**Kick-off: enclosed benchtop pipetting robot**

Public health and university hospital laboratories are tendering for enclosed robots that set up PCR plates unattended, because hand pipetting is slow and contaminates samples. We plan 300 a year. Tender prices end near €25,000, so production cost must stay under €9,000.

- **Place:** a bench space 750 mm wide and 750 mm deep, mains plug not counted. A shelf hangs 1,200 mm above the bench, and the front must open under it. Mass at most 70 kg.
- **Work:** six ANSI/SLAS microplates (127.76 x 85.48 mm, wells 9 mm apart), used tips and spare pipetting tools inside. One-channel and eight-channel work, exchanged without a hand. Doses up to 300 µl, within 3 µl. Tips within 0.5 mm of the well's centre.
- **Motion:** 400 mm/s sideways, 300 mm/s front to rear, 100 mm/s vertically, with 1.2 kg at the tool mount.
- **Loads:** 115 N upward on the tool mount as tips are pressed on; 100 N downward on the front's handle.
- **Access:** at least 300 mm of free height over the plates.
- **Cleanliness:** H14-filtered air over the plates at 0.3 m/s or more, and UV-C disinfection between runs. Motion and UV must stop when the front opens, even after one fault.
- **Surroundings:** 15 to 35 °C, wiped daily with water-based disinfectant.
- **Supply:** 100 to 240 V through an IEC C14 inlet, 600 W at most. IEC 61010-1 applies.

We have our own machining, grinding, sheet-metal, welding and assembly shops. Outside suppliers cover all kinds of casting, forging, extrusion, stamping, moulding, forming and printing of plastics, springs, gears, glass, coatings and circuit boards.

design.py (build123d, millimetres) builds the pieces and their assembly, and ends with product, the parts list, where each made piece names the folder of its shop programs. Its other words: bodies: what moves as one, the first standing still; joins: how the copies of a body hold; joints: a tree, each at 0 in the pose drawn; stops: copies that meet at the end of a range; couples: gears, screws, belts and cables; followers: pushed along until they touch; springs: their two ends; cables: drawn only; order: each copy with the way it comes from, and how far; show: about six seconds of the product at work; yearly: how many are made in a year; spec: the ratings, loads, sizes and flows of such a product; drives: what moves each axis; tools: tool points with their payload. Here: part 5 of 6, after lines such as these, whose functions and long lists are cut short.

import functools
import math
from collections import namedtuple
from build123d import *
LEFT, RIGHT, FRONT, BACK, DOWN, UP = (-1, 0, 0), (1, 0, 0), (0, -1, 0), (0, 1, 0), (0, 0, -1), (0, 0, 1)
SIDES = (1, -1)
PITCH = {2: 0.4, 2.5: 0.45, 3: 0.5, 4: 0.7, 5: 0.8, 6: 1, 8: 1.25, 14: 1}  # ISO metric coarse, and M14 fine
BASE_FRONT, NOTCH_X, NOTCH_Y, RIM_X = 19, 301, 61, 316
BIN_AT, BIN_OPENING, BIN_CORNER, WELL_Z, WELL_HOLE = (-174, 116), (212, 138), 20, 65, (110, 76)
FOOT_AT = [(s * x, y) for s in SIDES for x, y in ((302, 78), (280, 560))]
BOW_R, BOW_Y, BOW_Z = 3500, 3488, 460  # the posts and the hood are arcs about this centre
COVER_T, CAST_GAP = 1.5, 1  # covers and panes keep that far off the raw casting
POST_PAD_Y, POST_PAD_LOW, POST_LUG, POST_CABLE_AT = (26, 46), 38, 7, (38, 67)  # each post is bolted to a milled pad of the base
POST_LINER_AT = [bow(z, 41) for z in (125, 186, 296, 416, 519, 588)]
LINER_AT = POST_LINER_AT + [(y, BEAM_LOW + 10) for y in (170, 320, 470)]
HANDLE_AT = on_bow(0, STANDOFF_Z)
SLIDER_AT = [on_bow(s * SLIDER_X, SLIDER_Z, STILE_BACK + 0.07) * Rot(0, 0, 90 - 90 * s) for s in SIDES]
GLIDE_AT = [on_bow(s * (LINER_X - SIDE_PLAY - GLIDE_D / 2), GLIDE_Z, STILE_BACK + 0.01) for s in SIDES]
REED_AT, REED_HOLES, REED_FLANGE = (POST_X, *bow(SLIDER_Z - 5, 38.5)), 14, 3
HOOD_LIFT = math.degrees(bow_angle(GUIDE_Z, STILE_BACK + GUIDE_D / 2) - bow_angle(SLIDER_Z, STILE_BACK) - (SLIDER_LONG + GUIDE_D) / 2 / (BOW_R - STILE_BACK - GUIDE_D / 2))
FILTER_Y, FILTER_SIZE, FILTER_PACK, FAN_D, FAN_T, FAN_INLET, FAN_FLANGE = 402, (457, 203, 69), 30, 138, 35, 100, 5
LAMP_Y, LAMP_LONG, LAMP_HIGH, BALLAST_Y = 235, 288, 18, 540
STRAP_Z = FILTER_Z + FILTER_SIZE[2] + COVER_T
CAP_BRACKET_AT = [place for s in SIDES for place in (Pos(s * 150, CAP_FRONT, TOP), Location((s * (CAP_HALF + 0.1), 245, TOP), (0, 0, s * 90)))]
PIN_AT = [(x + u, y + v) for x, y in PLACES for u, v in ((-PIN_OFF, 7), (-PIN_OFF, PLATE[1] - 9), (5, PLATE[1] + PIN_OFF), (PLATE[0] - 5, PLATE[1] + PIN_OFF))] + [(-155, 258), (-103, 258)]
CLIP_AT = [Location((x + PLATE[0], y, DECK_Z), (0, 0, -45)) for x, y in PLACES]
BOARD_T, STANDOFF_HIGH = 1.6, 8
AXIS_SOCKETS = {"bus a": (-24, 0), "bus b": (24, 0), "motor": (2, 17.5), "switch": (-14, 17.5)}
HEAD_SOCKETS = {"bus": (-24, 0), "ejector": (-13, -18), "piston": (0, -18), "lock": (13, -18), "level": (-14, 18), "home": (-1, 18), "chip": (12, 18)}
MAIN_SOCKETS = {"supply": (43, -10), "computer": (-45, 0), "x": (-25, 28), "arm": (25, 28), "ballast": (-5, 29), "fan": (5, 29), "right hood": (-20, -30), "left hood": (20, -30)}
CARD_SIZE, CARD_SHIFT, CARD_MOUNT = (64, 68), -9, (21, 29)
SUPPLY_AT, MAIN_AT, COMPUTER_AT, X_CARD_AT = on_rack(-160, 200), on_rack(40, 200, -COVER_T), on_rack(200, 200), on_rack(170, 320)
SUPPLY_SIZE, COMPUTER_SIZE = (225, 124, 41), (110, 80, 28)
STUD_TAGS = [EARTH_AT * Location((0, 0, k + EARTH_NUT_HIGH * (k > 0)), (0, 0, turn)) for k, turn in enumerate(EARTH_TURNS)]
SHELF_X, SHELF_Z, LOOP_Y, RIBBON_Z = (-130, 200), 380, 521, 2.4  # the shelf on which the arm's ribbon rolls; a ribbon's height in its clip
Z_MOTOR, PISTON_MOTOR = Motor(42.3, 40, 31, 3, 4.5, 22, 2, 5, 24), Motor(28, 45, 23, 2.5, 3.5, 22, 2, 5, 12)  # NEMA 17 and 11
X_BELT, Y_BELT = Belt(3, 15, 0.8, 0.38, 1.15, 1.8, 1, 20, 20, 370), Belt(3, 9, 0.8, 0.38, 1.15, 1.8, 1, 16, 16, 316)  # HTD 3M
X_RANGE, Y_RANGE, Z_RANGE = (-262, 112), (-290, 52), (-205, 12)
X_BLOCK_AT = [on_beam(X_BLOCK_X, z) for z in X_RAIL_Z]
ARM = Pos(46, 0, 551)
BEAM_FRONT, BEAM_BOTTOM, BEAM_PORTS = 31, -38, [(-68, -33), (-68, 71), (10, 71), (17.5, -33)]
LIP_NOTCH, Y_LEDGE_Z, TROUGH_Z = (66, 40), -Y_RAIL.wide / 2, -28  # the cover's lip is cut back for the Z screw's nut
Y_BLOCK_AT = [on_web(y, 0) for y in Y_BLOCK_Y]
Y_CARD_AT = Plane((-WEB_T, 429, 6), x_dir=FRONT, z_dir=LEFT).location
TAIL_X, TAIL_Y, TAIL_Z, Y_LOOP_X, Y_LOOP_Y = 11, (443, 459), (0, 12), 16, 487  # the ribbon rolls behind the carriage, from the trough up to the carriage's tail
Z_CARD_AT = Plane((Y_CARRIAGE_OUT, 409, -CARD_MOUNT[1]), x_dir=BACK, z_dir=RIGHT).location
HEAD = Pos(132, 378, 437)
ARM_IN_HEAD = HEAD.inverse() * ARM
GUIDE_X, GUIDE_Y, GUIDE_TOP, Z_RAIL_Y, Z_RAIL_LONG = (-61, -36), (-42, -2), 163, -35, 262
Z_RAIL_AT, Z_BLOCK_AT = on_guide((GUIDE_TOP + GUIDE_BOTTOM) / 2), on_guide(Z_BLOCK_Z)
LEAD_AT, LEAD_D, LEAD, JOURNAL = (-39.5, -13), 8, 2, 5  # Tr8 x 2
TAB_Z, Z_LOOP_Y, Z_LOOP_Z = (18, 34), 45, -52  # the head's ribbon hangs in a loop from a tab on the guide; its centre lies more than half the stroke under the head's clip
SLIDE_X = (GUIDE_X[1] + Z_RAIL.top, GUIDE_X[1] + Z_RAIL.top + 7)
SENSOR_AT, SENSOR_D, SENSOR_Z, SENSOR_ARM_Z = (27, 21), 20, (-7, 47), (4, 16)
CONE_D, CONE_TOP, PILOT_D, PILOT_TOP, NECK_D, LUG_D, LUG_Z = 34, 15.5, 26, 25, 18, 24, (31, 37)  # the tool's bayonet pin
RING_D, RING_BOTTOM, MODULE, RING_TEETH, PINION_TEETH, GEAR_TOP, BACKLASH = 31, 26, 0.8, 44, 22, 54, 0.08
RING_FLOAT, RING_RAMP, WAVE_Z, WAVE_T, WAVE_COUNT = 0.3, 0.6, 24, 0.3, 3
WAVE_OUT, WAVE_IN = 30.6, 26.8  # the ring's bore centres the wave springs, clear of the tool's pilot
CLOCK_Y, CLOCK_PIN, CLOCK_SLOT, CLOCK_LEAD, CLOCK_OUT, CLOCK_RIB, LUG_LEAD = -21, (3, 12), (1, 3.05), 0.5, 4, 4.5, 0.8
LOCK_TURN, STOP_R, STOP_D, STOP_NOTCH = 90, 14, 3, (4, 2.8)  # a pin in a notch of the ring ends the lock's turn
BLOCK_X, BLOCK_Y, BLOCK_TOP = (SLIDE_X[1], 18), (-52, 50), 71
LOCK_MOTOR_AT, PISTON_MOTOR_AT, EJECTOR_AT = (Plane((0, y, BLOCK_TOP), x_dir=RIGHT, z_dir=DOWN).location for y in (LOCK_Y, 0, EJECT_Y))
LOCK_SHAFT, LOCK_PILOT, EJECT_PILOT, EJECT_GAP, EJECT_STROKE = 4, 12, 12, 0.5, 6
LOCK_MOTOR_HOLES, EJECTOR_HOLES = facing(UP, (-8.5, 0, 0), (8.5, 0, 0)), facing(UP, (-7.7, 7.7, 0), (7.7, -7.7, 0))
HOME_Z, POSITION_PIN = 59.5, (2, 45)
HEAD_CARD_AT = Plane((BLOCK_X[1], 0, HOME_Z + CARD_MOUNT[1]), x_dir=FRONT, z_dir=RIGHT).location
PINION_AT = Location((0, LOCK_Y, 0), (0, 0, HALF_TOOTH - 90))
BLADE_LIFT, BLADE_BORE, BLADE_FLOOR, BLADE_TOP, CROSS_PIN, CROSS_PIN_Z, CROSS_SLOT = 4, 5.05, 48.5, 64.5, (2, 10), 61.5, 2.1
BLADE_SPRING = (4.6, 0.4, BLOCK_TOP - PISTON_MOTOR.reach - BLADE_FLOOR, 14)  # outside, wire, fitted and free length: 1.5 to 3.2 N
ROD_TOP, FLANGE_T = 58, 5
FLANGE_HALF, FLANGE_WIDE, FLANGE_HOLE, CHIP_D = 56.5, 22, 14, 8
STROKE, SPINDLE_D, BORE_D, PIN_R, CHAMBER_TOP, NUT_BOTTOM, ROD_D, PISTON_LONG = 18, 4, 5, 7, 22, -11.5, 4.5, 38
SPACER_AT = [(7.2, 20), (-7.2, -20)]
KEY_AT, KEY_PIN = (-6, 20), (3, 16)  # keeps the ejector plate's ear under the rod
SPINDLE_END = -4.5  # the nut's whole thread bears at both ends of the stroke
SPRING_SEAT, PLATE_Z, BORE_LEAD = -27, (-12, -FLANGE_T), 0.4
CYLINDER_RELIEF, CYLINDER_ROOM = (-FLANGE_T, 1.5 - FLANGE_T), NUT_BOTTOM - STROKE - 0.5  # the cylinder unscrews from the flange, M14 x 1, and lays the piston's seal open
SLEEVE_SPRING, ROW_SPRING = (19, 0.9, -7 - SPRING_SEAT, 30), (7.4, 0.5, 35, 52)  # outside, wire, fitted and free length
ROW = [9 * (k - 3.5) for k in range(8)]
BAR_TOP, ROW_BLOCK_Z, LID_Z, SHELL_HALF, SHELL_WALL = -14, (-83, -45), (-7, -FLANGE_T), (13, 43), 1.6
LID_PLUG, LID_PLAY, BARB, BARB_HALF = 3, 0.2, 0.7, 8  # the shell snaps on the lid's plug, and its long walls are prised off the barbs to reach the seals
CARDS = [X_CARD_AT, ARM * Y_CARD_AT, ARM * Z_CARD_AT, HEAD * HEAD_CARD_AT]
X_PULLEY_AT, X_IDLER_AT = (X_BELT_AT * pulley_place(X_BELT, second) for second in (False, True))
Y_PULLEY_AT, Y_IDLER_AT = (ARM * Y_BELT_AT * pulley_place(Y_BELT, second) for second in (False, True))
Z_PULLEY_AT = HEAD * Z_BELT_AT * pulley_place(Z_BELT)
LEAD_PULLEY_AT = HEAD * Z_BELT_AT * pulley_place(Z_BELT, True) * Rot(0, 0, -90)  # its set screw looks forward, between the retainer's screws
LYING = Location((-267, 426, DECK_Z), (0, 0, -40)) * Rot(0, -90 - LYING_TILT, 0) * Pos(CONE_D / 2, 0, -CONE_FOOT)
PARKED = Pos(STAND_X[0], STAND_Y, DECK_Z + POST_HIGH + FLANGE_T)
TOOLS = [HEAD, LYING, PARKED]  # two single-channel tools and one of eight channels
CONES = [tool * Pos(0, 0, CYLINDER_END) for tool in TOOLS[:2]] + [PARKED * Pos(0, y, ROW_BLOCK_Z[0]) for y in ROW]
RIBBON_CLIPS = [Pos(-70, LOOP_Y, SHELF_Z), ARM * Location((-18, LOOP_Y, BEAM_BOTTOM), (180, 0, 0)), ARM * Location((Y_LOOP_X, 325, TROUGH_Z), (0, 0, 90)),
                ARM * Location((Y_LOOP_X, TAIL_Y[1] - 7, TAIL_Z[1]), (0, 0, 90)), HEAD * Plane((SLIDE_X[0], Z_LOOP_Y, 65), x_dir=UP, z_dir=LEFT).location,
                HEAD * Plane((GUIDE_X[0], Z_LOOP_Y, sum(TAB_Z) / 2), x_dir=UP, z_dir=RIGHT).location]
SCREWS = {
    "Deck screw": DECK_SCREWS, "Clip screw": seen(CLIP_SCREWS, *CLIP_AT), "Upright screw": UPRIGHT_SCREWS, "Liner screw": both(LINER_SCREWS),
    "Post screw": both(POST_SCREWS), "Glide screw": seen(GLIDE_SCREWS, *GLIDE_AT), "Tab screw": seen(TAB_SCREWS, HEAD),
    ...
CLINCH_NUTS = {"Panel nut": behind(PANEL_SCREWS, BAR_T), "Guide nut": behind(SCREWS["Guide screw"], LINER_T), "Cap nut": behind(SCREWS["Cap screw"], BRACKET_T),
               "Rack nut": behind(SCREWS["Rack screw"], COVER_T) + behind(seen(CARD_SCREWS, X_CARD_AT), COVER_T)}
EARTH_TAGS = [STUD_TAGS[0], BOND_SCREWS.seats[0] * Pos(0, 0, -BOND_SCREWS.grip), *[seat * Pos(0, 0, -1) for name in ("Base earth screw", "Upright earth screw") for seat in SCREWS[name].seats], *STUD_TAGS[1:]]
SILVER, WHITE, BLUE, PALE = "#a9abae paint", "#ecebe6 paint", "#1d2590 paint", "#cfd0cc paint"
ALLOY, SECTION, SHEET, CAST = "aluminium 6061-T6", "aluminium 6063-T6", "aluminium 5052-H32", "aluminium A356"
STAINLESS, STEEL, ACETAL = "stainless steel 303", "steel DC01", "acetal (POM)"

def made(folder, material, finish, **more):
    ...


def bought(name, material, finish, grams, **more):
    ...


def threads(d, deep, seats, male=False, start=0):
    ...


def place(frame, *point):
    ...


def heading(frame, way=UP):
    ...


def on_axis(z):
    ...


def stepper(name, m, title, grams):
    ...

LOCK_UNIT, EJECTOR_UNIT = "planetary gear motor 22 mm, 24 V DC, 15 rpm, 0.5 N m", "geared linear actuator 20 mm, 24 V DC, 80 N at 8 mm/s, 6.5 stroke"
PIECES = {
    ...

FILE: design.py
    "Z slide": made("z_slide", ALLOY, "aluminium"),
    "Motor block": made("motor_block", ALLOY, "aluminium"),
    "Tool holder": made("holder", ALLOY, "aluminium"),
    "Holder dowel": {"bought": "ISO2338 3x10"},
    "Head dowel": {"bought": "ISO2338 3x10"},
    "Clocking pin": {"bought": "ISO2338 %dx%d" % CLOCK_PIN},
    "Lock ring": made("lock_ring", "stainless steel 420", "stainless steel"),
    "Wave spring": bought(f"wave spring washer {WAVE_OUT} x {WAVE_IN} x {WAVE_T}, 4 waves, 2.1 free, 40 N at 1.4", "stainless spring steel", "stainless steel", 0.4, flexible=True),
    "Lock stop": {"bought": "ISO2338 3x10"},
    "Lock motor": bought(LOCK_UNIT, "steel", "steel", 85, threads=threads(2, 5, LOCK_MOTOR_HOLES)),
    "Lock motor shaft": bought(LOCK_UNIT, "steel", "steel", 3),
    "Pinion bearing outer": {"bought": "BEARING 6802"},
    "Pinion bearing inner": {"bought": "BEARING 6802"},
    "Lock pinion": made("pinion", "brass C360", "brass"),
    **stepper("Piston", PISTON_MOTOR, "NEMA stepper motor 11, 28 x 45, shaft 5 x 12 with cross hole, 0.095 N m, 0.7 A", 150),
    "Cross pin": {"bought": "ISO2338 %dx%d" % CROSS_PIN},
    "Blade spring": made("blade_spring", "stainless steel 304", "stainless steel"),
    "Drive blade": made("blade", STAINLESS, "stainless steel"),
    "Ejector actuator": bought(EJECTOR_UNIT, "steel", "black paint", 65, threads=threads(2, 5, EJECTOR_HOLES)),
    "Ejector plunger": bought(EJECTOR_UNIT, "stainless steel", "stainless steel", 5, threads=threads(3, 8, on_axis(BLOCK_TOP - ROD_TOP))),
    "Ejector rod": made("ejector_rod", STAINLESS, "stainless steel", threads=threads(3, 5, on_axis(ROD_TOP + 6), True)),
    "Level sensor": bought("confocal infrared level sensor in a 20 mm tube, 5 V", "aluminium", "aluminium", 35),
    "Tool contact": bought("two-pole spring contact probe, 6 mm", "brass", "gold", 6),
    "Piston sensor": bought("inductive sensor 4 mm, 5 V", "stainless steel", "stainless steel", 1),
    "Cover bar": made("cover_bar", ALLOY, "aluminium"),
    "Head cover": made("head_cover", SHEET, BLUE),
    "Tool flange": made("tool_flange", ALLOY, "aluminium", threads=threads(FLANGE_HOLE, FLANGE_T, on_axis(0))),
    "Coupling": made("coupling", STAINLESS, "stainless steel"),
    "Tool chip": bought("contact memory button 8 mm, one wire", "brass", "gold", 0.5),
    "Tool bearing outer": {"bought": "BEARING 623"},
    "Tool bearing inner": {"bought": "BEARING 623"},
    "Spindle": made("spindle", STAINLESS, "stainless steel", threads=threads(SPINDLE_D, 23 - SPINDLE_END, on_axis(23), True)),
    "Driver": made("driver", STAINLESS, "stainless steel"),
    "Spindle nut": made("spindle_nut", "phosphor bronze", "bronze", threads=threads(SPINDLE_D, 8, on_axis(CHAMBER_TOP))),
    "Position pin": {"bought": "ISO2338 %dx%d" % POSITION_PIN},
    "Piston": made("piston", STAINLESS, "stainless steel"),
    "Row piston": made("row_piston", STAINLESS, "stainless steel"),
    "Piston seal": {"bought": "ORING 3.2x1", "material": "rubber FKM"},
    "Tip cone": made("tip_cone", ALLOY, "black anodised aluminium"),
    "Cone seal": {"bought": "ORING 3.2x1", "material": "rubber FKM"},
    "Cylinder": made("cylinder", ALLOY, "aluminium", threads=threads(FLANGE_HOLE, -CYLINDER_RELIEF[1], on_axis(0), True)),
    "Nut spring": made("nut_spring", "stainless steel 304", "stainless steel"),
    "Piston spring": made("piston_spring", "stainless steel 304", "stainless steel"),
    "Ejector sleeve": made("sleeve", ACETAL, "white plastic"),
    "Ejector plate": made("ejector_plate", ACETAL, "white plastic"),
    "Key pin": {"bought": "ISO2338 %dx%d" % KEY_PIN},
    "Sleeve spring": made("sleeve_spring", "stainless steel 304", "stainless steel"),
    "Tip": bought("pipette tip 300 uL", "PP", "#e8e8e4 plastic", 0.4),
    "Piston link": made("link", STAINLESS, "stainless steel"),
    "Piston bar": made("piston_bar", ALLOY, "aluminium"),
    "Cylinder block": made("row_block", ALLOY, "aluminium"),
    "Row spacer": bought("hexagon standoff M3 x 40, male and female", "stainless steel", "stainless steel", 6, threads=threads(3, 4.5, on_axis(4.5), True) + threads(3, 10, on_axis(ROW_BLOCK_Z[1] + FLANGE_T + 10))),
    "Row spring": made("row_spring", "stainless steel 304", "stainless steel"),
    "Row shell": made("row_shell", "PA12", "white plastic"),
    "Row lid": made("row_lid", "PA12", "white plastic"),
    **{name: {"bought": "CLINCH M3"} for name in CLINCH_NUTS},
    # Set screws, and the screws of the arm, the head and the tools, are locked with medium thread locker.
    **{name: {"bought": f"{g.kind} M{g.d:g}x{g.length}"} for name, g in SCREWS.items()},
}
PAIRS = ("X block", "Y block", "Buffer", "Y buffer", "Y stop", "Holder dowel", "Row spacer", "Row spring", "Microplate", "Handle standoff", "Hood slider", "Brake pad", "Magnet", "Spring tab", "Panel peg",
         "Tool post", "Keyed post", "Deck dowel", "Arm dowel", "Z guide dowel", "Head dowel", "Hood glide", "Hood hook", "Brake spring", "Upright dowel")
COUNT = {**{name: len(g.seats) for name, g in SCREWS.items()}, **{name: len(seats) for name, seats in CLINCH_NUTS.items()}, **dict.fromkeys(PAIRS, 2),
         "Locating pin": len(PIN_AT), "Wave spring": WAVE_COUNT, "Piston spring": len(ROW), "Row piston": len(ROW), "Labware clip": len(CLIP_AT), "Cap bracket": len(CAP_BRACKET_AT), "Rear nut": 4, "Z bearing outer": 3, "Z bearing inner": 3}


def copies(*names):
    """A name with a number is that copy, a name without one all of them."""
    return [copy for name in names for copy in ([name] if name not in PIECES else [f"{name}-{n + 1}" for n in range(COUNT.get(name, 1))])]


def batch(name, k, size):
    return [f"{name}-{k * size + n + 1}" for n in range(size)]


def card(k):
    return [f"Card plate-{k + 1}", BOARDS[k], *batch("Card screw", k, 2), *batch("Board standoff", k, 4), *batch("Board screw", k, 4), *GAP_PADS[k:k + 1]]


GAP_PADS = batch("Gap pad", 0, 3)
BOARDS = ["Axis board-1", "Axis board-2", "Axis board-3", "Head board-1"]
CHANNELS = range(3, 3 + len(ROW))
BODIES = {
    "frame": [],
    "hood": copies("Hood", "Right stile", "Left stile", "Hood hook", "Handle", "Handle standoff", "Handle screw", "Hood slider", "Slider screw", "Brake pad", "Brake spring", "Spring tab", "Magnet", "Anchor screw", "Hood glide", "Glide screw"),
    "x rotor": copies("X motor shaft", "X pulley", "X set screw"),
    "x idler": copies("X idler"),
    "arm": copies("X block", "X carriage", "X block screw", "X belt lock", "X lock screw", "X belt clamp", "X clamp screw", "Buffer", "Switch flag-1", "Y beam", "Arm screw", "Arm dowel", "Y rail", "Y rail screw",
                  "Y stop", "Y stop screw", "Y buffer", "End switch-2", "Switch screw-2", "Y motor", "Y motor screw", "Y idler axle", "Y idler screw", "Y idler nut", "Y belt", "Arm side", "Arm side screw", "Arm cover", "Arm cover screw",
                  "Small bush-5", "Large bush-1", "Large bush-2", "Ribbon clip-2", "Ribbon clip-3", *card(1)),
    "y rotor": copies("Y motor shaft", "Y pulley", "Y set screw"),
    "y idler": copies("Y idler"),
    "z unit": copies("Y block", "Y carriage", "Y block screw", "Y belt lock", "Y lock screw", "Y belt clamp", "Y clamp screw", "Switch flag-2", "Z guide", "Z guide screw", "Z rail", "Z rail screw", "Z top plate", "Z top screw", "Z foot", "Z foot screw",
                     "Z bearing outer", "Retainer screw", "End switch-3", "Switch screw-3", "Z motor", "Z motor screw", "Z belt", "Ribbon clip-4", *card(2),
                     "Z guide dowel", "Bearing retainer", "Ribbon tab", "Tab screw", "Ribbon clip-6"),
    "z rotor": copies("Z motor shaft", "Z pulley", "Z set screw-1"),
    "z screw": copies("Lead screw", "Z bearing inner", "Shim", "Lead screw pulley", "Z set screw-2", "Journal nut"),
    "head": copies("Z block", "Z slide", "Z block screw", "Switch flag-3", "Nut bracket", "Bracket screw", "Lead nut", "Nut screw", "Motor block", "Head screw", "Tool holder", "Holder screw", "Holder dowel",
                   "Lock motor", "Lock motor screw", "Pinion bearing outer", "Piston motor", "Piston motor screw", "Ejector actuator", "Ejector screw", "Level sensor", "Sensor screw", "Tool contact", "Piston sensor",
                   "Cover bar", "Cover bar screw", "Head cover", "Head cover screw", "Wave spring", "Lock stop", "Head dowel", "Clocking pin", "Ribbon clip-5", *card(3),
                   "Tool flange-1", "Coupling-1", *batch("Coupling screw", 0, 2), "Tool chip-1", "Tool bearing outer-1", "Cylinder-1", "Tip cone-1", "Cone seal-1", "Sleeve spring-1", "Nut spring-1", "Key pin-1"),
    "lock ring": copies("Lock ring"),
    "lock rotor": copies("Lock motor shaft", "Lock pinion", "Pinion screw", "Pinion bearing inner"),
    "piston rotor": copies("Piston motor shaft", "Cross pin", "Blade spring", "Spindle-1", "Tool bearing inner-1", "Driver-1", "Driver screw-1"),
    "blade": copies("Drive blade"),
    "ejector": copies("Ejector plunger", "Ejector rod"),
    "piston": copies("Spindle nut-1", "Position pin-1", "Piston-1", "Piston seal-1"),
    "sleeve": copies("Ejector sleeve-1", "Ejector plate-1", "Sleeve screw-1"),
    "tip": copies("Tip"),
    "spare sleeve": copies("Ejector sleeve-2", "Ejector plate-2", "Sleeve screw-2"),
    "row shell": copies("Row shell", "Row lid"),
}
JOINS = [
    *[[pin, "Deck-1", "press"] for pin in copies("Locating pin")],
    *[[plate, "Deck-1", "rests"] for plate in copies("Microplate", "Cord plug", "Coupling-2")],
    ["Waste bin-1", "Base-1", "rests"], ["Bin ring-1", "Waste bin-1", "rests"], ["Tablet-1", "Tablet holder-1", "rests"], ["Tool flange-3", "Tool post-1", "rests"], ["Tool flange-3", "Keyed post-1", "rests"],
    *[join for n, side in ((1, "Right"), (2, "Left")) for join in ([f"Side pane-{n}", f"{side} frame-1", "glue"], [f"Side disc-{n}", f"{side} corner cover-1", "glue"],
                                                                    [f"Side pane-{n}", "Base-1", "glue"], [f"Side pane-{n}", f"Pane stop-{n}", "glue"], [f"Pane stop-{n}", f"{side} corner cover-1", "glue"],
                                                                    ["Roof pane-1", f"{side} liner-1", "glue"], [f"Glide tape-{n}", f"{side} post liner-1", "glue"], [f"Hood hook-{n}", "Hood-1", "glue"],
                                                                    [f"Guide nut-{n}", f"{side} post liner-1", "press"])],
    *[[bracket, "Cap shell-1", "glue"] for bracket in copies("Cap bracket")],
    *[[nut, bracket, "press"] for nut, bracket in zip(copies("Cap nut"), copies("Cap bracket"))],
    *[[one, sheet, "press"] for name, sheet in (("Panel nut", "Panel bar-1"), ("Rack nut", "Electronics tray-1"), ("Panel peg", "Base-1")) for one in copies(name)],
    *[[one, seat, "press"] for name, seat in (("Deck dowel", "Base-1"), ("Upright dowel", "Base-1"), ("Arm dowel", "X carriage-1"), ("Z guide dowel", "Y carriage-1"), ("Head dowel", "Z slide-1"), ("Clocking pin", "Tool holder-1"), ("Cross pin", "Piston motor shaft-1")) for one in copies(name)],
    *[[f"Ribbon clip-{n + 1}", carrier, "glue"] for n, carrier in enumerate(copies("Electronics tray", "Y beam", "Y beam", "Y carriage", "Z slide", "Ribbon tab"))],
    ["Filter gasket-1", "Cap tray-1", "glue"], ["Small bush-6", "Reflector-1", "press"], ["Small bush-7", "Reflector-1", "press"],
    *[[post, plate, "press"] for k, plate in enumerate([f"Card plate-{n}" for n in range(1, 5)] + ["Electronics tray-1"]) for post in batch("Board standoff", k, 4)],
    *[[f"Switch flag-{n + 1}", carrier, "press"] for n, carrier in enumerate(copies("X carriage", "Y carriage", "Z slide"))],
    *[[f"Z bearing outer-{n + 1}", seat, "press"] for n, seat in enumerate(copies("Z top plate", "Z top plate", "Z foot"))],
    *[[inner, "Lead screw-1", "press"] for inner in copies("Z bearing inner")],
    *[[dowel, "Motor block-1", "press"] for dowel in copies("Holder dowel", "Lock stop")],
    *[[pad, f"Card plate-{n + 1}", "glue"] for n, pad in enumerate(GAP_PADS)],
    ["Pinion bearing inner-1", "Lock pinion-1", "press"], ["Pinion bearing outer-1", "Motor block-1", "glue"], ["Tool contact-1", "Tool holder-1", "glue"], ["Piston sensor-1", "Motor block-1", "glue"],
    *[[bush, "Base-1", "press"] for bush in batch("Small bush", 0, 4)], *[[bush, "Y beam-1", "press"] for bush in ("Small bush-5", "Large bush-1", "Large bush-2")], ["Large bush-3", "Cap tray-1", "press"],
    *[[f"{a}-{n}", f"{b}-{n}", how] for n in (1, 2, 3) for a, b, how in (("Tool chip", "Tool flange", "glue"), ("Tool bearing outer", "Coupling", "glue"), ("Tool bearing inner", "Spindle", "glue"), ("Position pin", "Spindle nut", "press"))],
    *[[f"{a}-{n}", f"{b}-{n}", "press"] for n in (1, 2) for a, b in (("Tip cone", "Cylinder"), ("Piston", "Spindle nut"), ("Key pin", "Tool flange"))],
    *[[f"Tip cone-{n}", "Cylinder block-1", "press"] for n in CHANNELS],
    ["Piston link-1", "Spindle nut-3", "press"], ["Piston link-1", "Piston bar-1", "press"], ["Row lid-1", "Row shell-1", "snap"],
]


def slide(name, on, moves, frame, axis, span, **more):
    return {"name": name, "type": "slide", "on": on, "moves": moves, "at": place(frame), "axis": list(axis), "range": list(span), **more}


def shaft(name, on, frame, **more):
    return {"name": name, "type": "hinge", "on": on, "moves": name, "at": place(frame), "axis": heading(frame), **more}


def over(x, y):
    return {"x": round(x - HEAD.position.X, 2), "y": round(y - HEAD.position.Y, 2)}


TOOL_DROP, TIP_DROP, OVER_BIN = 60, 165, over(BIN_AT[0] + 50, BIN_AT[1])
JOINTS = [
    slide("x", "frame", "arm", X_BLOCK_AT[1], RIGHT, X_RANGE),
    slide("y", "arm", "z unit", ARM * Y_BLOCK_AT[0], BACK, Y_RANGE),
    slide("z", "z unit", "head", HEAD * Z_BLOCK_AT, UP, Z_RANGE, after=OVER_BIN),
    {"name": "lock", "type": "hinge", "on": "head", "moves": "lock ring", "at": place(HEAD, 0, 0, LUG_Z[1]), "axis": list(UP), "range": [0, LOCK_TURN]},
    slide("piston", "head", "piston", HEAD, DOWN, (0, STROKE)),
    slide("ejector", "head", "ejector", HEAD * EJECTOR_AT, DOWN, (0, EJECT_GAP + EJECT_STROKE), after={**OVER_BIN, "tip": EJECT_STROKE}),
    slide("sleeve", "head", "sleeve", HEAD * Pos(0, 0, SPRING_SEAT), DOWN, (0, EJECT_STROKE)),
    slide("tip", "head", "tip", CONES[0], DOWN, (0, TIP_DROP), comes_out=True, after=OVER_BIN, holds_by=["Cone seal-1", "Tip-1"]),
    slide("spare sleeve", "frame", "spare sleeve", LYING, heading(LYING, DOWN), (0, EJECT_STROKE)),
    slide("row shell", "frame", "row shell", PARKED, DOWN, (0, EJECT_STROKE)),
    {"name": "hood", "type": "hinge", "on": "frame", "moves": "hood", "at": [0, BOW_Y, BOW_Z], "axis": list(LEFT), "range": [0, round(HOOD_LIFT, 3)], "holds_by": ["Brake pad-1", "Right post liner-1"]},
    shaft("x rotor", "frame", X_PULLEY_AT), shaft("x idler", "frame", X_IDLER_AT), shaft("y rotor", "arm", Y_PULLEY_AT), shaft("y idler", "arm", Y_IDLER_AT),
    shaft("z screw", "z unit", LEAD_PULLEY_AT), shaft("z rotor", "z unit", Z_PULLEY_AT), shaft("lock rotor", "head", HEAD * PINION_AT * Pos(0, 0, GEAR_TOP)),
    shaft("piston rotor", "head", HEAD * Pos(0, 0, BLOCK_TOP)),
    slide("blade", "piston rotor", "blade", HEAD * Pos(0, 0, CROSS_PIN_Z), UP, (0, BLADE_LIFT)),
]
STOPS = [{"joint": joint, "at": end, "between": list(pair)} for joint, end, *pair in (
    ("x", X_RANGE[0], "Buffer-1", "Left upright-1"), ("x", X_RANGE[1], "Buffer-2", "X stop-1"), ("y", Y_RANGE[0], "Y carriage-1", "Y buffer-1"), ("y", Y_RANGE[1], "Y carriage-1", "Y buffer-2"),
    ("z", Z_RANGE[0], "Z block-1", "Z foot-1"), ("z", Z_RANGE[1], "Z block-1", "Z top plate-1"), ("piston", 0, "Spindle nut-1", "Coupling-1"), ("piston", STROKE, "Spindle nut-1", "Tool flange-1"),
    ("lock", 0, "Lock ring-1", "Lock stop-1"), ("lock", LOCK_TURN, "Lock ring-1", "Lock stop-1"), ("blade", 0, "Drive blade-1", "Cross pin-1"), ("blade", BLADE_LIFT, "Drive blade-1", "Cross pin-1"),
    ("ejector", 0, "Ejector plunger-1", "Ejector actuator-1"), ("ejector", EJECT_GAP + EJECT_STROKE, "Ejector plunger-1", "Ejector actuator-1"),
    ("sleeve", 0, "Ejector plate-1", "Tool flange-1"), ("spare sleeve", 0, "Ejector plate-2", "Tool flange-2"), ("row shell", 0, "Row lid-1", "Tool flange-3"), ("tip", 0, "Tip-1", "Tip cone-1"),
    ("sleeve", EJECT_STROKE, "Ejector plate-1", "Cylinder-1"), ("spare sleeve", EJECT_STROKE, "Ejector plate-2", "Cylinder-2"), ("row shell", EJECT_STROKE, "Row lid-1", "Cylinder block-1"),
    ("hood", 0, "Hood slider-1", "Right post liner-1"), ("hood", round(HOOD_LIFT, 3), "Hood slider-1", "Hood guide-1"))]
per_mm = lambda b: 360 / b.first / b.pitch
COUPLES = [
    {"follows": "x rotor", "drive": "x", "ratio": per_mm(X_BELT), "between": ["X pulley-1", "X belt clamp-1"], "belt": "X belt-1"},
    {"follows": "x idler", "drive": "x rotor", "between": ["X idler-1", "X pulley-1"], "belt": "X belt-1"},
    {"follows": "y rotor", "drive": "y", "ratio": per_mm(Y_BELT), "between": ["Y pulley-1", "Y belt clamp-1"], "belt": "Y belt-1"},
    {"follows": "y idler", "drive": "y rotor", "between": ["Y idler-1", "Y pulley-1"], "belt": "Y belt-1"},
    {"follows": "z screw", "drive": "z", "ratio": -360 / LEAD, "between": ["Lead screw-1", "Lead nut-1"], "unit": True},
    {"follows": "z rotor", "drive": "z screw", "between": ["Z pulley-1", "Lead screw pulley-1"], "belt": "Z belt-1"},
    {"follows": "lock rotor", "drive": "lock", "ratio": -RING_TEETH / PINION_TEETH, "between": ["Lock pinion-1", "Lock ring-1"]},
    {"follows": "piston rotor", "drive": "piston", "ratio": 360 / PITCH[SPINDLE_D], "between": ["Spindle-1", "Spindle nut-1"]},
]
FOLLOWERS = [{"joint": "sleeve", "between": ["Ejector plate-1", "Ejector rod-1"], "toward": -1}]
SPRINGS = [{"copy": f"Sleeve spring-{n + 1}", "from": [on, place(TOOLS[n], 0, 0, SPRING_SEAT)], "to": [to, place(TOOLS[n], 0, 0, SPRING_SEAT + SLEEVE_SPRING[2])]} for n, (on, to) in enumerate((("head", "sleeve"), ("frame", "spare sleeve")))]
SPRINGS += [{"copy": f"Row spring-{n + 1}", "from": ["frame", place(PARKED, x, y, ROW_BLOCK_Z[1])], "to": ["row shell", place(PARKED, x, y, LID_Z[0] - LID_PLUG)]} for n, (x, y) in enumerate(SPACER_AT)]
SPRINGS += [{"copy": "Blade spring-1", "from": ["blade", place(HEAD, 0, 0, BLADE_FLOOR)], "to": ["piston rotor", place(HEAD, 0, 0, BLADE_FLOOR + BLADE_SPRING[2])]},
            {"copy": "Nut spring-1", "from": ["head", place(HEAD, 0, 0, SPRING_SEAT)], "to": ["piston", place(HEAD, 0, 0, STROKE)]}]
# Rated forces hold up to about a third of the top speed, as with any stepper; peak is the stall. The Z screw (lead angle 5.2 degrees) holds the head without power.
# The steppers run open-loop, and all axes go to their switches again after the hood was opened. Lock and ejector stall at the currents that their bridges allow.
DRIVES = [
    {"joint": "x", "by": ["X motor-1", "X motor shaft-1"], "rated": 75, "peak": 120, "speed": 400},
    {"joint": "y", "by": ["Y motor-1", "Y motor shaft-1"], "rated": 40, "peak": 68, "speed": 300},
    {"joint": "z", "by": ["Z motor-1", "Z motor shaft-1"], "rated": 115, "peak": 200, "speed": 100},
    {"joint": "lock", "by": ["Lock motor-1", "Lock motor shaft-1"], "rated": 0.9, "peak": 0.9, "speed": 45},
    {"joint": "piston", "by": ["Piston motor-1", "Piston motor shaft-1"], "rated": 80, "peak": 160, "speed": 12},
    {"joint": "ejector", "by": ["Ejector actuator-1", "Ejector plunger-1"], "rated": 80, "peak": 100, "speed": 8},
]


# ---------------------------------------------------------------- order of assembly
def put(way, travel, *names, **more):
    return {"put": copies(*names), "from": list(way), "travel": travel, **more}


def first(*names):
    return {"put": copies(*names)}


def carry(path, *names):
    return {"put": copies(*names), "path": [list(move) for move in path]}


def group(name, *steps):
    return {"group": name, "steps": [s for step in steps for s in (step if isinstance(step, list) else [step])]}


def fasten(*names, room=8, **more):
    """Screws go in along their own axes."""
    ways = {}
    for copy in copies(*names):
        name, n = copy.rsplit("-", 1)
        ways.setdefault((tuple(heading(SCREWS[name].seats[int(n) - 1])), SCREWS[name].length + room), []).append(copy)
    return [put(way, travel, *some, **more) for (way, travel), some in ways.items()]


def rail_steps(name, rails, blocks, way, along):
    """The blocks are pushed aside for the screws that lie under them."""
    seats = SCREWS[f"{name} rail screw"].seats
    under = [any((seat.position - b.position).length < 36 for b in blocks) for seat in seats]
    open_, covered = ([f"{name} rail screw-{n + 1}" for n in range(len(seats)) if under[n] == state] for state in (False, True))
    shift = {f"{name} block-{n + 1}": [-120 * v for v in along] for n in range(len(blocks))}
    return [*[put(way, 30, *unit) for unit in rails], *fasten(*open_), *fasten(*covered, aside=shift)]

def card_steps(k):
    way = heading(CARDS[k])
    return [group(f"card {k + 1}", first(f"Card plate-{k + 1}"), put([-v for v in way], 12, *batch("Board standoff", k, 4)), [put(way, 10, piece) for piece in GAP_PADS[k:k + 1] + [BOARDS[k]]], fasten(*batch("Board screw", k, 4))),
            carry([(-30, 0, 0), (0, 0, 6), (-60, 0, 0)], "@card 2") if k == 1 else put(way, 30, f"@card {k + 1}"), *fasten(*batch("Card screw", k, 2))]


def side_steps(k, side):
    n, out, in_ = k + 1, (SIDES[k], 0, 0), (-SIDES[k], 0, 0)
    back, liner_screws, on_post = heading(SLIDER_AT[k], DOWN), batch("Liner screw", k, len(LINER_AT)), len(POST_LINER_AT)
    return [group(side, first(f"{side} frame-1"), put(in_, 10, f"{side} liner-1"), fasten(*liner_screws[on_post:])),
            put(FRONT, 600, f"@{side}"), *fasten(*batch("Post screw", k, 2)), *fasten(*batch("Liner tail screw", k, 2)),
            group(f"corner {n}", first(f"{side} corner cover-1"), put(out, 6, f"Side disc-{n}"), put(FRONT, 5, f"Pane stop-{n}")), put(out, 40, f"@corner {n}"), put(out, 10, f"Side pane-{n}"),
            group(f"slider {n}", first(f"Hood slider-{n}"), put(out, 20, f"Brake spring-{n}"), put(out, 8, f"Brake pad-{n}")),
            group(f"post {n}", first(f"{side} post liner-1"), put(out, 20, f"Guide nut-{n}"), put(in_, 15, f"Catch pin-{n}"), fasten(f"Catch screw-{n}"), put(out, 20, f"Hood balancer-{n}"), put(in_, 15, f"Hood guide-{n}", f"Glide tape-{n}"), fasten(f"Balancer screw-{n}", f"Guide screw-{n}"),
                  put(in_, 20, f"@slider {n}"), put(back, 5, f"Spring tab-{n}"), put(back, 5, f"Magnet-{n}"), fasten(f"Anchor screw-{n}"),
                  put(out, 20, f"Hood switch-{n}"), fasten(*batch("Hood switch screw", k, 2)), put(out, 8, *batch("Hood switch nut", k, 2))),
            carry([(-SIDES[k] * 25, 0, 0), (0, -100, 0)], f"@post {n}"), *fasten(*liner_screws[:on_post])]


def tool_steps(k):
    n, up, down = k + 1, heading(TOOLS[k]), heading(TOOLS[k], DOWN)
    channels = [n] if k < 2 else CHANNELS
    pistons, cones = [f"Piston-{n}"] if k < 2 else copies("Row piston"), [f"Tip cone-{c}" for c in channels]
    sealed = [group(f"{name} {c}", first(piece), {"put": [f"{seal}-{c}"], "in_place": "opened"}) for name, seal, pieces in (("Piston", "Piston seal", pistons), ("Tip cone", "Cone seal", cones)) for c, piece in zip(channels, pieces)]
    drive = [group(f"ram {n}", first(f"Spindle nut-{n}"), put(up, 45, f"Position pin-{n}"), put(up, 30, f"Spindle-{n}")),
             group(f"bayonet {n}", first(f"Coupling-{n}"), put(up, 8, f"Tool bearing outer-{n}", f"Tool bearing inner-{n}"), put(down, 62, f"@ram {n}"), put(up, 8, f"Driver-{n}"), fasten(f"Driver screw-{n}"))]
    chip = put(up, 5, f"Tool chip-{n}")
    if k < 2:
        return [*sealed, *drive,
                group(f"tool {n}", first(f"@bayonet {n}"), put(down, 10, f"@Piston {n}"), put(down, 65, f"Tool flange-{n}"), fasten(*batch("Coupling screw", k, 2)), chip, put(down, 15, f"Key pin-{n}"), put(down, 65, f"Ejector plate-{n}"), put(down, 65, f"Sleeve spring-{n}"),
                      put(down, 65, f"Nut spring-{n}"), put(down, 80, f"Cylinder-{n}"), put(down, 10, f"@Tip cone {n}"), put(down, 100, f"Ejector sleeve-{n}"), fasten(f"Sleeve screw-{n}"))]
    return [*sealed, *drive,
            group("bar", first("Piston bar"), put(up, 8, "Piston link"), *[put(RIGHT, 8, f"@Piston {c}") for c in CHANNELS]),
            group("block", first("Cylinder block"), *[put(down, 8, f"@Tip cone {c}") for c in CHANNELS]),
            group(f"tool {n}", first(f"@bayonet {n}"), put(down, 35, f"Tool flange-{n}"), fasten(*batch("Coupling screw", k, 2)), chip, put(down, 30, "Row lid"), put(down, 10, "Row spacer"), put(down, 45, "Row spring"),
                  put(down, 20, "@bar"), put(down, 40, "Piston spring"), put(down, 40, "@block"), fasten("Row screw"), put(down, 105, "Row shell"))]


lifted_out = lambda lift: [(0, 0, lift), (0, -520, 0)]
ORDER = [
    first("Base"), put(UP, 10, "Small bush-1", "Small bush-2", "Panel peg", "Deck dowel", "Upright dowel", "Earth tag-3"), *fasten("Base earth screw"), put(LEFT, 8, "Small bush-3"), put(RIGHT, 8, "Small bush-4"),
    *[step for n in range(1, len(FOOT_AT) + 1) for step in (group(f"foot {n}", first(f"Foot-{n}"), put(UP, 30, f"Foot nut-{n}")), put(DOWN, 30, f"@foot {n}"))],
    put(UP, 20, "Right upright", "Left upright"), *fasten("Upright screw"), put(LEFT, 8, "Earth tag-4"), put(RIGHT, 8, "Earth tag-5"), *fasten("Upright earth screw"), put(BACK, 40, "X beam"), *fasten("X beam screw"),
    *rail_steps("X", [("X rail-1", "X block-1"), ("X rail-2", "X block-2")], X_BLOCK_AT, FRONT, RIGHT),
    put(FRONT, 15, "End switch-1"), *fasten("Switch screw-1"),
    group("x drive", first("X motor", "X motor shaft"), put(BACK, 25, "X pulley"), fasten("X set screw"), put(BACK, 35, "X motor plate"), fasten("X motor screw")), put(FRONT, 40, "@x drive"), *fasten("X plate screw"),
    group("x tensioner", first("X idler plate"), put(BACK, 10, "X idler", "X idler axle"), fasten("X idler screw"), put(FRONT, 10, "X idler nut")), put(FRONT, 40, "@x tensioner"), *fasten("X tension screw"),
    group("arm", first("Y beam"), put(LEFT, 90, "Small bush-5"), put(RIGHT, 8, "Large bush-1"), put(DOWN, 10, "Large bush-2", "Ribbon clip-2"), put(UP, 4, "Ribbon clip-3"), put(BACK, 10, "X carriage"), put(BACK, 16, "Arm dowel"), fasten("Arm screw"), put(BACK, 20, "Switch flag-1"), put(BACK, 10, "X belt lock"), fasten("X lock screw"),
          put(LEFT, 25, "Buffer-1"), put(RIGHT, 25, "Buffer-2")), put(FRONT, 60, "@arm"), *fasten("X block screw"),
    {"put": ["X belt-1"], "in_place": "wound"}, put(BACK, 35, "X belt clamp"), *fasten("X clamp screw"),
    group("panel bar", first("Panel bar"), put(BACK, 5, "Panel nut")), put(FRONT, 70, "@panel bar"), *fasten("Bar screw"), put(LEFT, 10, "X stop"), *fasten("X stop screw"),
    carry([(0, 0, 12), (0, -60, 0)], "Blue panel"), *fasten("Panel screw"),
    *rail_steps("Y", [("Y rail-1", "Y block-1", "Y block-2")], [ARM * b for b in Y_BLOCK_AT], RIGHT, BACK),
    put(RIGHT, 30, "End switch-2"), *fasten("Switch screw-2"),
    carry([(-7, 0, 0), (0, 0, -4), (-100, 0, 0)], "Y motor", "Y motor shaft"), *fasten("Y motor screw"), put(RIGHT, 30, "Y pulley"), *fasten("Y set screw"),
    put(RIGHT, 30, "Y idler", "Y idler axle"), *fasten("Y idler screw"), carry([(-10, 0, 0), (0, -40, 0)], "Y idler nut"), *card_steps(1),
    *[step for n, way in ((1, BACK), (2, FRONT)) for step in (group(f"y stop {n}", first(f"Y stop-{n}"), put(way, 12, f"Y buffer-{n}")), put(RIGHT, 30, f"@y stop {n}"))], *fasten("Y stop screw"),
    group("y carriage", first("Y carriage"), put(LEFT, 20, "Switch flag-2"), put(LEFT, 20, "Y belt lock"), fasten("Y lock screw"), put(RIGHT, 10, "Z guide dowel"), put(UP, 5, "Ribbon clip-4")), put(RIGHT, 30, "@y carriage"), *fasten("Y block screw"),
    {"put": ["Y belt-1"], "in_place": "wound"}, put(RIGHT, 25, "Y belt clamp"), *fasten("Y clamp screw", room=30), put(RIGHT, 10, "Arm side"), *fasten("Arm side screw"),
    group("z guide", first("Z guide"), put(LEFT, 5, "Ribbon tab"), fasten("Tab screw"), put(RIGHT, 5, "Ribbon clip-6")),
    *card_steps(2), put(RIGHT, 10, "@z guide"), *fasten("Z guide screw"), *rail_steps("Z", [("Z rail-1", "Z block-1")], [HEAD * Z_BLOCK_AT], RIGHT, UP),
    group("z foot", first("Z foot"), put(UP, 8, "Z bearing outer-3", "Z bearing inner-3")), put(DOWN, 10, "@z foot"), *fasten("Z foot screw"),
    group("z screw", first("Lead screw", "Lead nut"), put(DOWN, 250, "Nut bracket"), fasten("Nut screw")), put(UP, 280, "@z screw"),
    group("z top", first("Z top plate"), put(UP, 15, "Z bearing outer-1", "Z bearing inner-1"), put(UP, 8, "Z bearing outer-2", "Z bearing inner-2"), put(UP, 5, "Bearing retainer"), fasten("Retainer screw"), put(DOWN, 10, "End switch-3"), fasten("Switch screw-3"),
          put(DOWN, 30, "Z motor", "Z motor shaft"), fasten("Z motor screw")), put(UP, 70, "@z top"), *fasten("Z top screw"),
    put(UP, 25, "Shim"), put(UP, 25, "Z pulley", "Lead screw pulley"), put(UP, 10, "Journal nut"), *fasten("Z set screw"), {"put": ["Z belt-1"], "in_place": "wound"},
    group("z slide", first("Z slide"), put(UP, 12, "Switch flag-3"), put(LEFT, 5, "Ribbon clip-5"), put(RIGHT, 10, "Head dowel"), put(FRONT, 10, "Cover bar"), fasten("Cover bar screw")), put(RIGHT, 20, "@z slide"), *fasten("Z block screw", "Bracket screw"),
    group("holder", first("Tool holder"), [put(UP, 30, wave) for wave in copies("Wave spring")], put(UP, 30, "Lock ring"), put(DOWN, 12, "Tool contact", "Clocking pin"), put(DOWN, 60, "Level sensor"), fasten("Sensor screw")),
    group("piston drive", first("Piston motor", "Piston motor shaft"), put(DOWN, 5, "Blade spring"), put(DOWN, 20, "Drive blade"), put(RIGHT, 12, "Cross pin")),
    group("pinion", first("Lock pinion"), put(UP, 12, "Pinion bearing outer", "Pinion bearing inner")),
    group("head", first("Motor block"), put(DOWN, 10, "Holder dowel", "Lock stop"), put(UP, 25, "Lock motor", "Lock motor shaft"), put(UP, 35, "@piston drive"), put(UP, 20, "Ejector actuator", "Ejector plunger"),
          fasten("Lock motor screw", "Piston motor screw", "Ejector screw"), put(DOWN, 20, "@pinion"), put(DOWN, 20, "Ejector rod"), fasten("Pinion screw", room=10), put(RIGHT, 15, "Piston sensor"),
          put(DOWN, 70, "@holder"), fasten("Holder screw"), card_steps(3)), put(RIGHT, 20, "@head"), *fasten("Head screw"),
    put(RIGHT, 115, "Head cover"), *fasten("Head cover screw"), put(LEFT, 130, "Arm cover"), *fasten("Arm cover screw"),
    group("deck", first("Deck"), put(UP, 12, "Locating pin", "Tool post", "Keyed post", "Reference pin", "Labware clip"), fasten("Clip screw")), carry(lifted_out(6), "@deck"), *fasten("Deck screw"),
    group("electronics", first("Electronics tray"), put(FRONT, 12, *batch("Board standoff", 4, 4), *batch("Rack nut", 2, 2)), put(LEFT, 5, *batch("Rack nut", 0, 2)), put(RIGHT, 5, *batch("Rack nut", 1, 2)), put(UP, 5, "Ribbon clip-1"),
          put(BACK, 20, "Main board", "Power supply", "Computer"), fasten("Main board screw", "Supply screw", "Computer screw", "Earth screw"),
          [put(BACK, 18, piece) for piece in ("Earth tag-1", "Earth nut-1", *batch("Earth tag", 1, 5), "Earth nut-3")], card_steps(0)),
    put(BACK, 70, "@electronics"), *fasten("Rack screw"),
    *side_steps(0, "Right"), *side_steps(1, "Left"),
    group("rear", first("Rear panel"), put(BACK, 30, "Mains inlet", "Data ports"), fasten("Socket screw", "Bond screw"), put(FRONT, 8, "Earth tag-2"), put(FRONT, 8, "Rear nut", "Earth nut-2")), put(BACK, 30, "@rear"), *fasten("Rear screw"),
    put(UP, 10, "Roof pane"), *fasten("Roof screw"),
    group("lamp", first("UV lamp"), put(RIGHT, 10, "Lamp holder-1"), put(LEFT, 10, "Lamp holder-2")),
    group("strap", first("Filter strap"), put(DOWN, 80, "Fan"), fasten("Fan screw")), group("reflector", first("Reflector"), put(RIGHT, 10, "Small bush-6"), put(LEFT, 10, "Small bush-7")),
    group("cap", first("Cap tray"), put(UP, 10, "Filter gasket"), put(UP, 30, "Air filter", "Ballast"), put(UP, 30, "@lamp"), put(UP, 85, "@strap"),
          fasten("Strap screw", "Lamp screw", "Ballast screw"), put(UP, 40, "@reflector"), fasten("Reflector screw")),
    *[group(f"bracket {n}", first(f"Cap bracket-{n}"), put(UP, 5, f"Cap nut-{n}")) for n in range(1, len(CAP_BRACKET_AT) + 1)],
    put(UP, 10, "@cap"), *fasten("Tray screw"), put(UP, 12, "Large bush-3"), group("lid", first("Cap shell"), *[put(DOWN, 30, f"@bracket {n + 1}") for n in range(len(CAP_BRACKET_AT))]), put(UP, 90, "@lid"), *fasten("Cap screw"),
    *tool_steps(0), *tool_steps(1), *tool_steps(2),
    carry([(0, 0, -TOOL_DROP), (0, -520, 0)], "@tool 1"), put(DOWN, 15, "Tip"), carry([(0, 0, 10), (50, -100, 0), (0, -420, 0)], "@tool 2"), carry(lifted_out(130), "@tool 3"),
    carry(lifted_out(20), "Microplate"), put(RIGHT, 30, "Tablet holder"), *fasten("Tablet holder screw"), put(UP, 30, "Tablet", "Tablet screen"), carry([(0, 0, 30), (-60, 0, 0), (0, -220, 0)], "Cord plug"), carry(lifted_out(70), "Waste bin"), carry(lifted_out(10), "Bin ring"),
    group("hood", first("Hood"), put(RIGHT, 15, "Right stile"), put(LEFT, 15, "Left stile"), put(DOWN, 10, "Hood hook"), put(heading(HANDLE_AT), 10, "Handle standoff"), put(heading(HANDLE_AT), 10, "Handle"),
          put(heading(GLIDE_AT[0], DOWN), 10, "Hood glide"), fasten("Handle screw", "Glide screw")),
    put(FRONT, 80, "@hood", turn={"at": [0, BOW_Y, BOW_Z], "axis": list(LEFT), "angle": 0.3}), *fasten("Slider screw"),
]


# ---------------------------------------------------------------- cables
def run(body, frame, *points):
    return [(body, Vector(place(frame, *p))) for p in points]


def cable(d, colour, *runs):
    """A cable along the straights between the points of the runs, with a bend at each point."""
    corners, bend, through = [point for stretch in runs for point in stretch], 6 * d + 6, []
    for k, ((one, a), (other, b)) in enumerate(zip(corners, corners[1:])):
        long, way = (b - a).length, (b - a).normalized()
        start, end = min(bend, long / 2) * (k > 0), long - min(bend, long / 2) * (k < len(corners) - 2)
        through += [[body, [round(v, 2) for v in a + way * s], [round(v, 3) for v in way]] for body, s in ((one, start), (other, end))[end - start < 2 and k > 0:]]
    return {"d": d, "finish": f"{colour} plastic", "through": through}


def cores(d, colours, *runs):
    """Two to four cores side by side."""
    shifts = [Vector(1, 1, 1) * 0.38 * s for s in SIDES] if len(colours) == 2 else [Vector(s, t, s * t) * 0.52 for s in SIDES for t in SIDES]
    return [cable(d, colour, *[[(body, p + shift * d) for body, p in stretch] for stretch in runs]) for shift, colour in zip(shifts, colours)]


in_case, in_arm, in_z, in_head = (functools.partial(run, body, frame) for body, frame in (("frame", Location()), ("arm", ARM), ("z unit", HEAD), ("head", HEAD)))
LOOP_X, LOOP_LOW = 96, SHELF_Z + RIBBON_Z
LOOP_R = (RIBBON_CLIPS[1].position.Z - RIBBON_Z - LOOP_LOW) / 2
Y_LOOP_LOW, Y_LOOP_HIGH = TROUGH_Z + RIBBON_Z, TAIL_Z[1] + RIBBON_Z
Z_LOOP_LEFT, Z_LOOP_RIGHT = GUIDE_X[0] + RIBBON_Z, SLIDE_X[0] - RIBBON_Z


def half_turn(start, end, out):
    """The corners round a ribbon's loop from start to end, which bulges toward out."""
    centre, spoke = (Vector(start) + end) / 2, (Vector(start) - end) / 2 / math.cos(math.pi / 8)
    return [tuple(centre + spoke * math.cos(a) + Vector(out) * spoke.length * math.sin(a)) for a in (math.pi * (k + 0.5) / 4 for k in range(4))]


Y_LOOP = half_turn((Y_LOOP_X, Y_LOOP_Y, Y_LOOP_LOW), (Y_LOOP_X, Y_LOOP_Y, Y_LOOP_HIGH), BACK)
Z_LOOP = half_turn((Z_LOOP_LEFT, Z_LOOP_Y, Z_LOOP_Z), (Z_LOOP_RIGHT, Z_LOOP_Y, Z_LOOP_Z), DOWN)
SWITCH_WIRES, SENSOR_WIRES = ("red", "black", "white", "green"), ("brown", "black", "blue")
TERMINALS = [place(SUPPLY_AT, SUPPLY_SIZE[0] / 2 - 8, 9.5 * k, 18) for k in range(-4, 5)]


def sockets(board, spots):
    return {name: place(board, u, v, STANDOFF_HIGH + BOARD_T + 1.5) for name, (u, v) in spots.items()}


ON_X, ON_Y, ON_Z = (sockets(plate * Pos(0, CARD_SHIFT, 0), AXIS_SOCKETS) for plate in (X_CARD_AT, Y_CARD_AT, ARM_IN_HEAD * Z_CARD_AT))
ON_HEAD, ON_MAIN = sockets(HEAD_CARD_AT * Pos(0, CARD_SHIFT, 0), HEAD_SOCKETS), sockets(MAIN_AT, MAIN_SOCKETS)
ON_MAIN |= sockets(MAIN_AT * Pos(*MAIN_SOCKETS["supply"], 2), {"plus": (0, 2.54), "minus": (0, -2.54)})


def to_terminal(k):
    x, y, z = TERMINALS[k]
    return (x, y + 10, z + 8), (x, y, z)


def at_stud(k):
    """The start of an earth lead, on its own tag of the stud."""
    return place(STUD_TAGS[k], 11, 0, 1), place(STUD_TAGS[k], 20, 0, 5)


def hood_switch_lead(s):
    x, y, z = REED_AT
    path = [(x + 3, y - 7, z - 11.5), (x + 6, y - 9, 124), (x + 10, y, 105), (x + 10, 48.5, 96), (x + 10, 48.5, 74), (x + 6, *POST_CABLE_AT), (NOTCH_X - 11, *POST_CABLE_AT), (289, 48, 69), (289, 100, 72), (289, 220, 72), (245, 540, 72), (245, 570, 90), (245, 570, 108), (220, 588, 122), (100, 588, 125)]
    return cores(1.2, ("black", "black"), in_case(*[(s * u, v, w) for u, v, w in path], (40 + 20 * s, 570, 150), ON_MAIN["right hood" if s > 0 else "left hood"]))


# Mains, 100-240 V 10 A: inlet (switch, filter, fuse in the live core) - brown and blue cores - supply. Green-yellow runs from the inlet to the stud on the tray, under its own nut,
#   and on, by a tag each, to the supply, the rear panel, the base and both uprights, to which the other metal of the case is screwed.
#   The leads to the rear panel lie in loops that let it come 200 off the case; the earth is the longest.
# 24 V 25 A: supply - main board (8 A fuse). A 3 A fuse feeds the computer (0.7 A), the fan (0.8 A) and the boards' logic. Each hood switch holds its own force-guided relay, K1 and K2.
#   Their make contacts in series give the switched 24 V, through a soft start (2 A of inrush), one 3 A fuse for X and the lamp's ballast (0.5 A) and one for the arm:
#   either relay alone stops the drives and the lamp when the hood opens. The computer reads each hood switch directly, and the relays' break contacts in series,
#   and starts nothing after a switch has stuck or a contact has welded. It turns lamp and fan on by a transistor each.
# 5 V 40 mA: a regulator on each axis board and on the head board, for its processor, end switch and sensors.
# High-flex ribbon, 8 cores of 26 AWG in 19 strands (2 x switched 24 V, 24 V for the logic, 3 x ground, RS-485 pair; 3 A): main board - X board, and main board - Y board - Z board - head board in rolling loops.
#   The loops of X, Y and Z have radii of 64, 20 and 17, a clip at each end, and 7 or more of straight ribbon left at both ends of the travel.
# X, Y and Z boards: two bridges of 0.2 ohm each for the stepper (four-core lead), and the input of the axis's optical end switch (four-core lead). The processor sets each coil's current,
#   2 A at most and half of it at rest, and stops the run on a bridge's fault line. The pair loses 2.1 W at most, which the gap pad leads to the card plate: 40 K at the chips.
# Head board: two bridges for the piston stepper (0.7 A), one for the lock motor (limited to 0.064 A: its rated 0.5 N m, 0.9 at the ring) and one for the ejector (0.17 A: 100 N).
#   The lock creeps over its last 10 degrees. The processor reads their current, and stops each as it stalls; a stall sooner than its whole travel takes means "not locked" or "tip still on".
#   Inputs for level sensor, piston sensor and tool chip. A tool's chip is reached only while the tool is in the holder.
CABLES = [
    cable(2.5, "brown", in_case((-256, 575, 292), (-256, 551, 292), (-130, 551, 280), (-130, 589, 280), (-264, 589, 279), *to_terminal(8))),
    cable(2.5, "blue", in_case((-244, 575, 292), (-244, 556, 292), (-138, 556, 273), (-138, 584, 273), (-259, 584, 271), (-259, 574, 250), *to_terminal(7))),
    cable(2.5, "#9ab520", in_case((-250, 575, 305), (-250, 553, 305), (-80, 553, 302), (-80, 553, 332), (-215, 550, 332), *at_stud(0)[::-1])),
    cable(2.5, "#9ab520", in_case(*at_stud(1), (-272, 558, 318), (-282, 565, 280), (-278, 573, 240), *to_terminal(6))),
    cable(2.5, "#9ab520", in_case(*at_stud(2), (-215, 562, 366), (-75, 574, 366), (-75, 588, 336), (-222, 588, 334), (-221, 596.5, 350))),
    cable(2.5, "#9ab520", in_case(*at_stud(3), (-284, 558, 336), (-293, 578, 290), (-293, 578, 150), (-270, 589, 114), (-200, 589, 112), place(EARTH_TAGS[2], 0, 4, 1))),
    cable(2.5, "#9ab520", in_case(*at_stud(4), (-276, 560, 374), (-292, 574, 384), place(EARTH_TAGS[4], 12, 0, 1))),
    cable(2.5, "#9ab520", in_case(*at_stud(5), (-238, 566, 381), (-200, 590, 388), (270, 590, 388), (292, 582, 392), place(EARTH_TAGS[3], 12, 0, 1))),
    cable(4, "red", in_case(TERMINALS[1], (-268, 575, 160), (-255, 588, 140), (-200, 589, 130), (-50, 589, 135), (-22, 575, 178), ON_MAIN["plus"])),
    cable(4, "black", in_case(TERMINALS[0], (-272, 570, 150), (-260, 575, 128), (-200, 575, 125), (-50, 575, 127), (-15, 568, 162), ON_MAIN["minus"])),
    cable(5, "grey", in_case(ON_MAIN["computer"], (100, 566, 200), (125, 562, 200), (145, 555, 200))),
    cable(5, "grey", in_case((245, 555, 240), (245, 555, 258), (284, 555, 276), (284, 555, 366), (243, 549, 366), (245, 547, 290), (245, 575, 290))),
    *hood_switch_lead(1), *hood_switch_lead(-1),
    cable(1, "grey", in_case(ON_MAIN["x"], (68, 562, 232), (110, 562, 255), (190, 565, 300), ON_X["bus a"])),
    cable(4, "black", in_case(ON_X["motor"], (176, 568, 345), (202, 558, 382), (212, 540, 408), (228, 530, 419))),
    *cores(0.8, SWITCH_WIRES, in_case(ON_X["switch"], (184, 580, 333), (150, 580, 365), (110, 556, 390), (60, 556, 395), (-297, 556, 395), (-297, 561, 470), (-297, 561, 520), (-246.5, 560, 521))),
    cable(1, "grey", in_case(ON_MAIN["arm"], (12, 563, 234), (0, 562, 255), (-90, 556, 360), (-116, 546, 390), (-112, LOOP_Y, 386), (-92, LOOP_Y, LOOP_LOW), (-50, LOOP_Y, LOOP_LOW),
                             *[(LOOP_X + LOOP_R * math.sin(a), LOOP_Y, LOOP_LOW + LOOP_R * (1 - math.cos(a))) for a in map(math.radians, (0, 45, 90, 135))]),
          in_arm((20, LOOP_Y, BEAM_BOTTOM - RIBBON_Z), (-28, LOOP_Y, BEAM_BOTTOM - RIBBON_Z), (-34, LOOP_Y, -46), (-40, LOOP_Y, -43), (-40, LOOP_Y, -22), (-38, 500, -12), (-29, 460, -5), ON_Y["bus a"])),
    cable(4, "black", in_arm(ON_Y["motor"], (-34, 436, 24), (-36, 462, 40), (-32, 483, 45))),
    *cores(0.8, SWITCH_WIRES, in_arm(ON_Y["switch"], (-26, 451, 13), (-24, 471, 13), (-14, 485, 15), (-6, 488, 16), (1, 488, 16), (8, 481, 17), (8, 471, 20))),
    cable(1, "grey", in_arm(ON_Y["bus b"], (-29, 400, -6), (-22, 375, -14), (-18, 272, -22), (Y_LOOP_X, 272, -22), (Y_LOOP_X, 300, Y_LOOP_LOW), *Y_LOOP[:2]),
          run("z unit", ARM, *Y_LOOP[2:], (Y_LOOP_X, 439, Y_LOOP_HIGH)), in_z((-50, 60, 128), (-40, 57, 110), (-38, 55, 80), ON_Z["bus b"])),
    cable(4, "black", in_z(ON_Z["motor"], (-39, 33, 104), (-39, 32, 123))),
    *cores(0.8, SWITCH_WIRES, in_z(ON_Z["switch"], (-38, 10, 104), (-28, 2.5, 125), (-23, 2, 142), (-21, -4, 150), (-20, -8, 156))),
    cable(1, "grey", in_z(ON_Z["bus a"], (-38, 9, 73), (-38, 36, 60), (-42, Z_LOOP_Y, 50), (Z_LOOP_LEFT, Z_LOOP_Y, 43), *Z_LOOP[:2]),
          in_head(*Z_LOOP[2:], (Z_LOOP_RIGHT, Z_LOOP_Y, 96), (24, Z_LOOP_Y, 96), (39, 40, 96), (39, 27, 97), ON_HEAD["bus"])),
    *cores(1.2, ("red", "black"), in_head(ON_HEAD["lock"], (37, -18, 125), (25, -26, 141), (8, -26, 141), (0, -26, 127))),
    *cores(1.1, ("black", "green", "red", "blue"), in_head(ON_HEAD["piston"], (37, 0, 129), (20, 0, 147), (1, 0, 138), (0, 0, BLOCK_TOP + PISTON_MOTOR.long))),
    *cores(1.2, ("red", "black"), in_head(ON_HEAD["ejector"], (36, 16, 126), (22, 22, 138), (5, 26, 131), (0, 26, 113))),
    *cores(1, SENSOR_WIRES, in_head(ON_HEAD["level"], (37, 13, 71), (34, 19, 57), (SENSOR_AT[0] + 2, SENSOR_AT[1], SENSOR_Z[1]))),
    *cores(0.8, ("white", "black"), in_head(ON_HEAD["chip"], (37, -14, 73), (32, -20, 52), (24, -26, 38), (10, -30, 35), (3, -30, 35))),
    *cores(0.6, SENSOR_WIRES, in_head(ON_HEAD["home"], (37, 1, 74), (34, 0, 61), (20.5, 0, HOME_Z))),
    cable(4, "black", in_case(ON_MAIN["ballast"], (58, 572, 255), (190, 575, 275), (212, 570, 350), (212, 558, 400), (212, 558, 620), (203, 557, 645), (203, 557, 682), (175, 550, 690), (62, 540, 680))),
    *cores(1.4, ("red", "black"), in_case(ON_MAIN["fan"], (48, 579, 258), (192, 582, 272), (218, 574, 350), (218, 558, 400), (218, 558, 620), (207, 555, 645), (207, 555, 680), (190, 520, 747), (90, FILTER_Y + 12, 747), (40, FILTER_Y, 746), (16, FILTER_Y, STRAP_Z - COVER_T))),
    *[core for s in SIDES for core in cores(1.6, ("white", "white"), in_case((s * 62, BALLAST_Y - 6, 676), (s * 160, 522, 674), (s * 253, 520, 674), (s * 253, 280, 678), (s * 215, LAMP_Y, 684), (s * (LAMP_LONG / 2 + 8), LAMP_Y, 684)))],
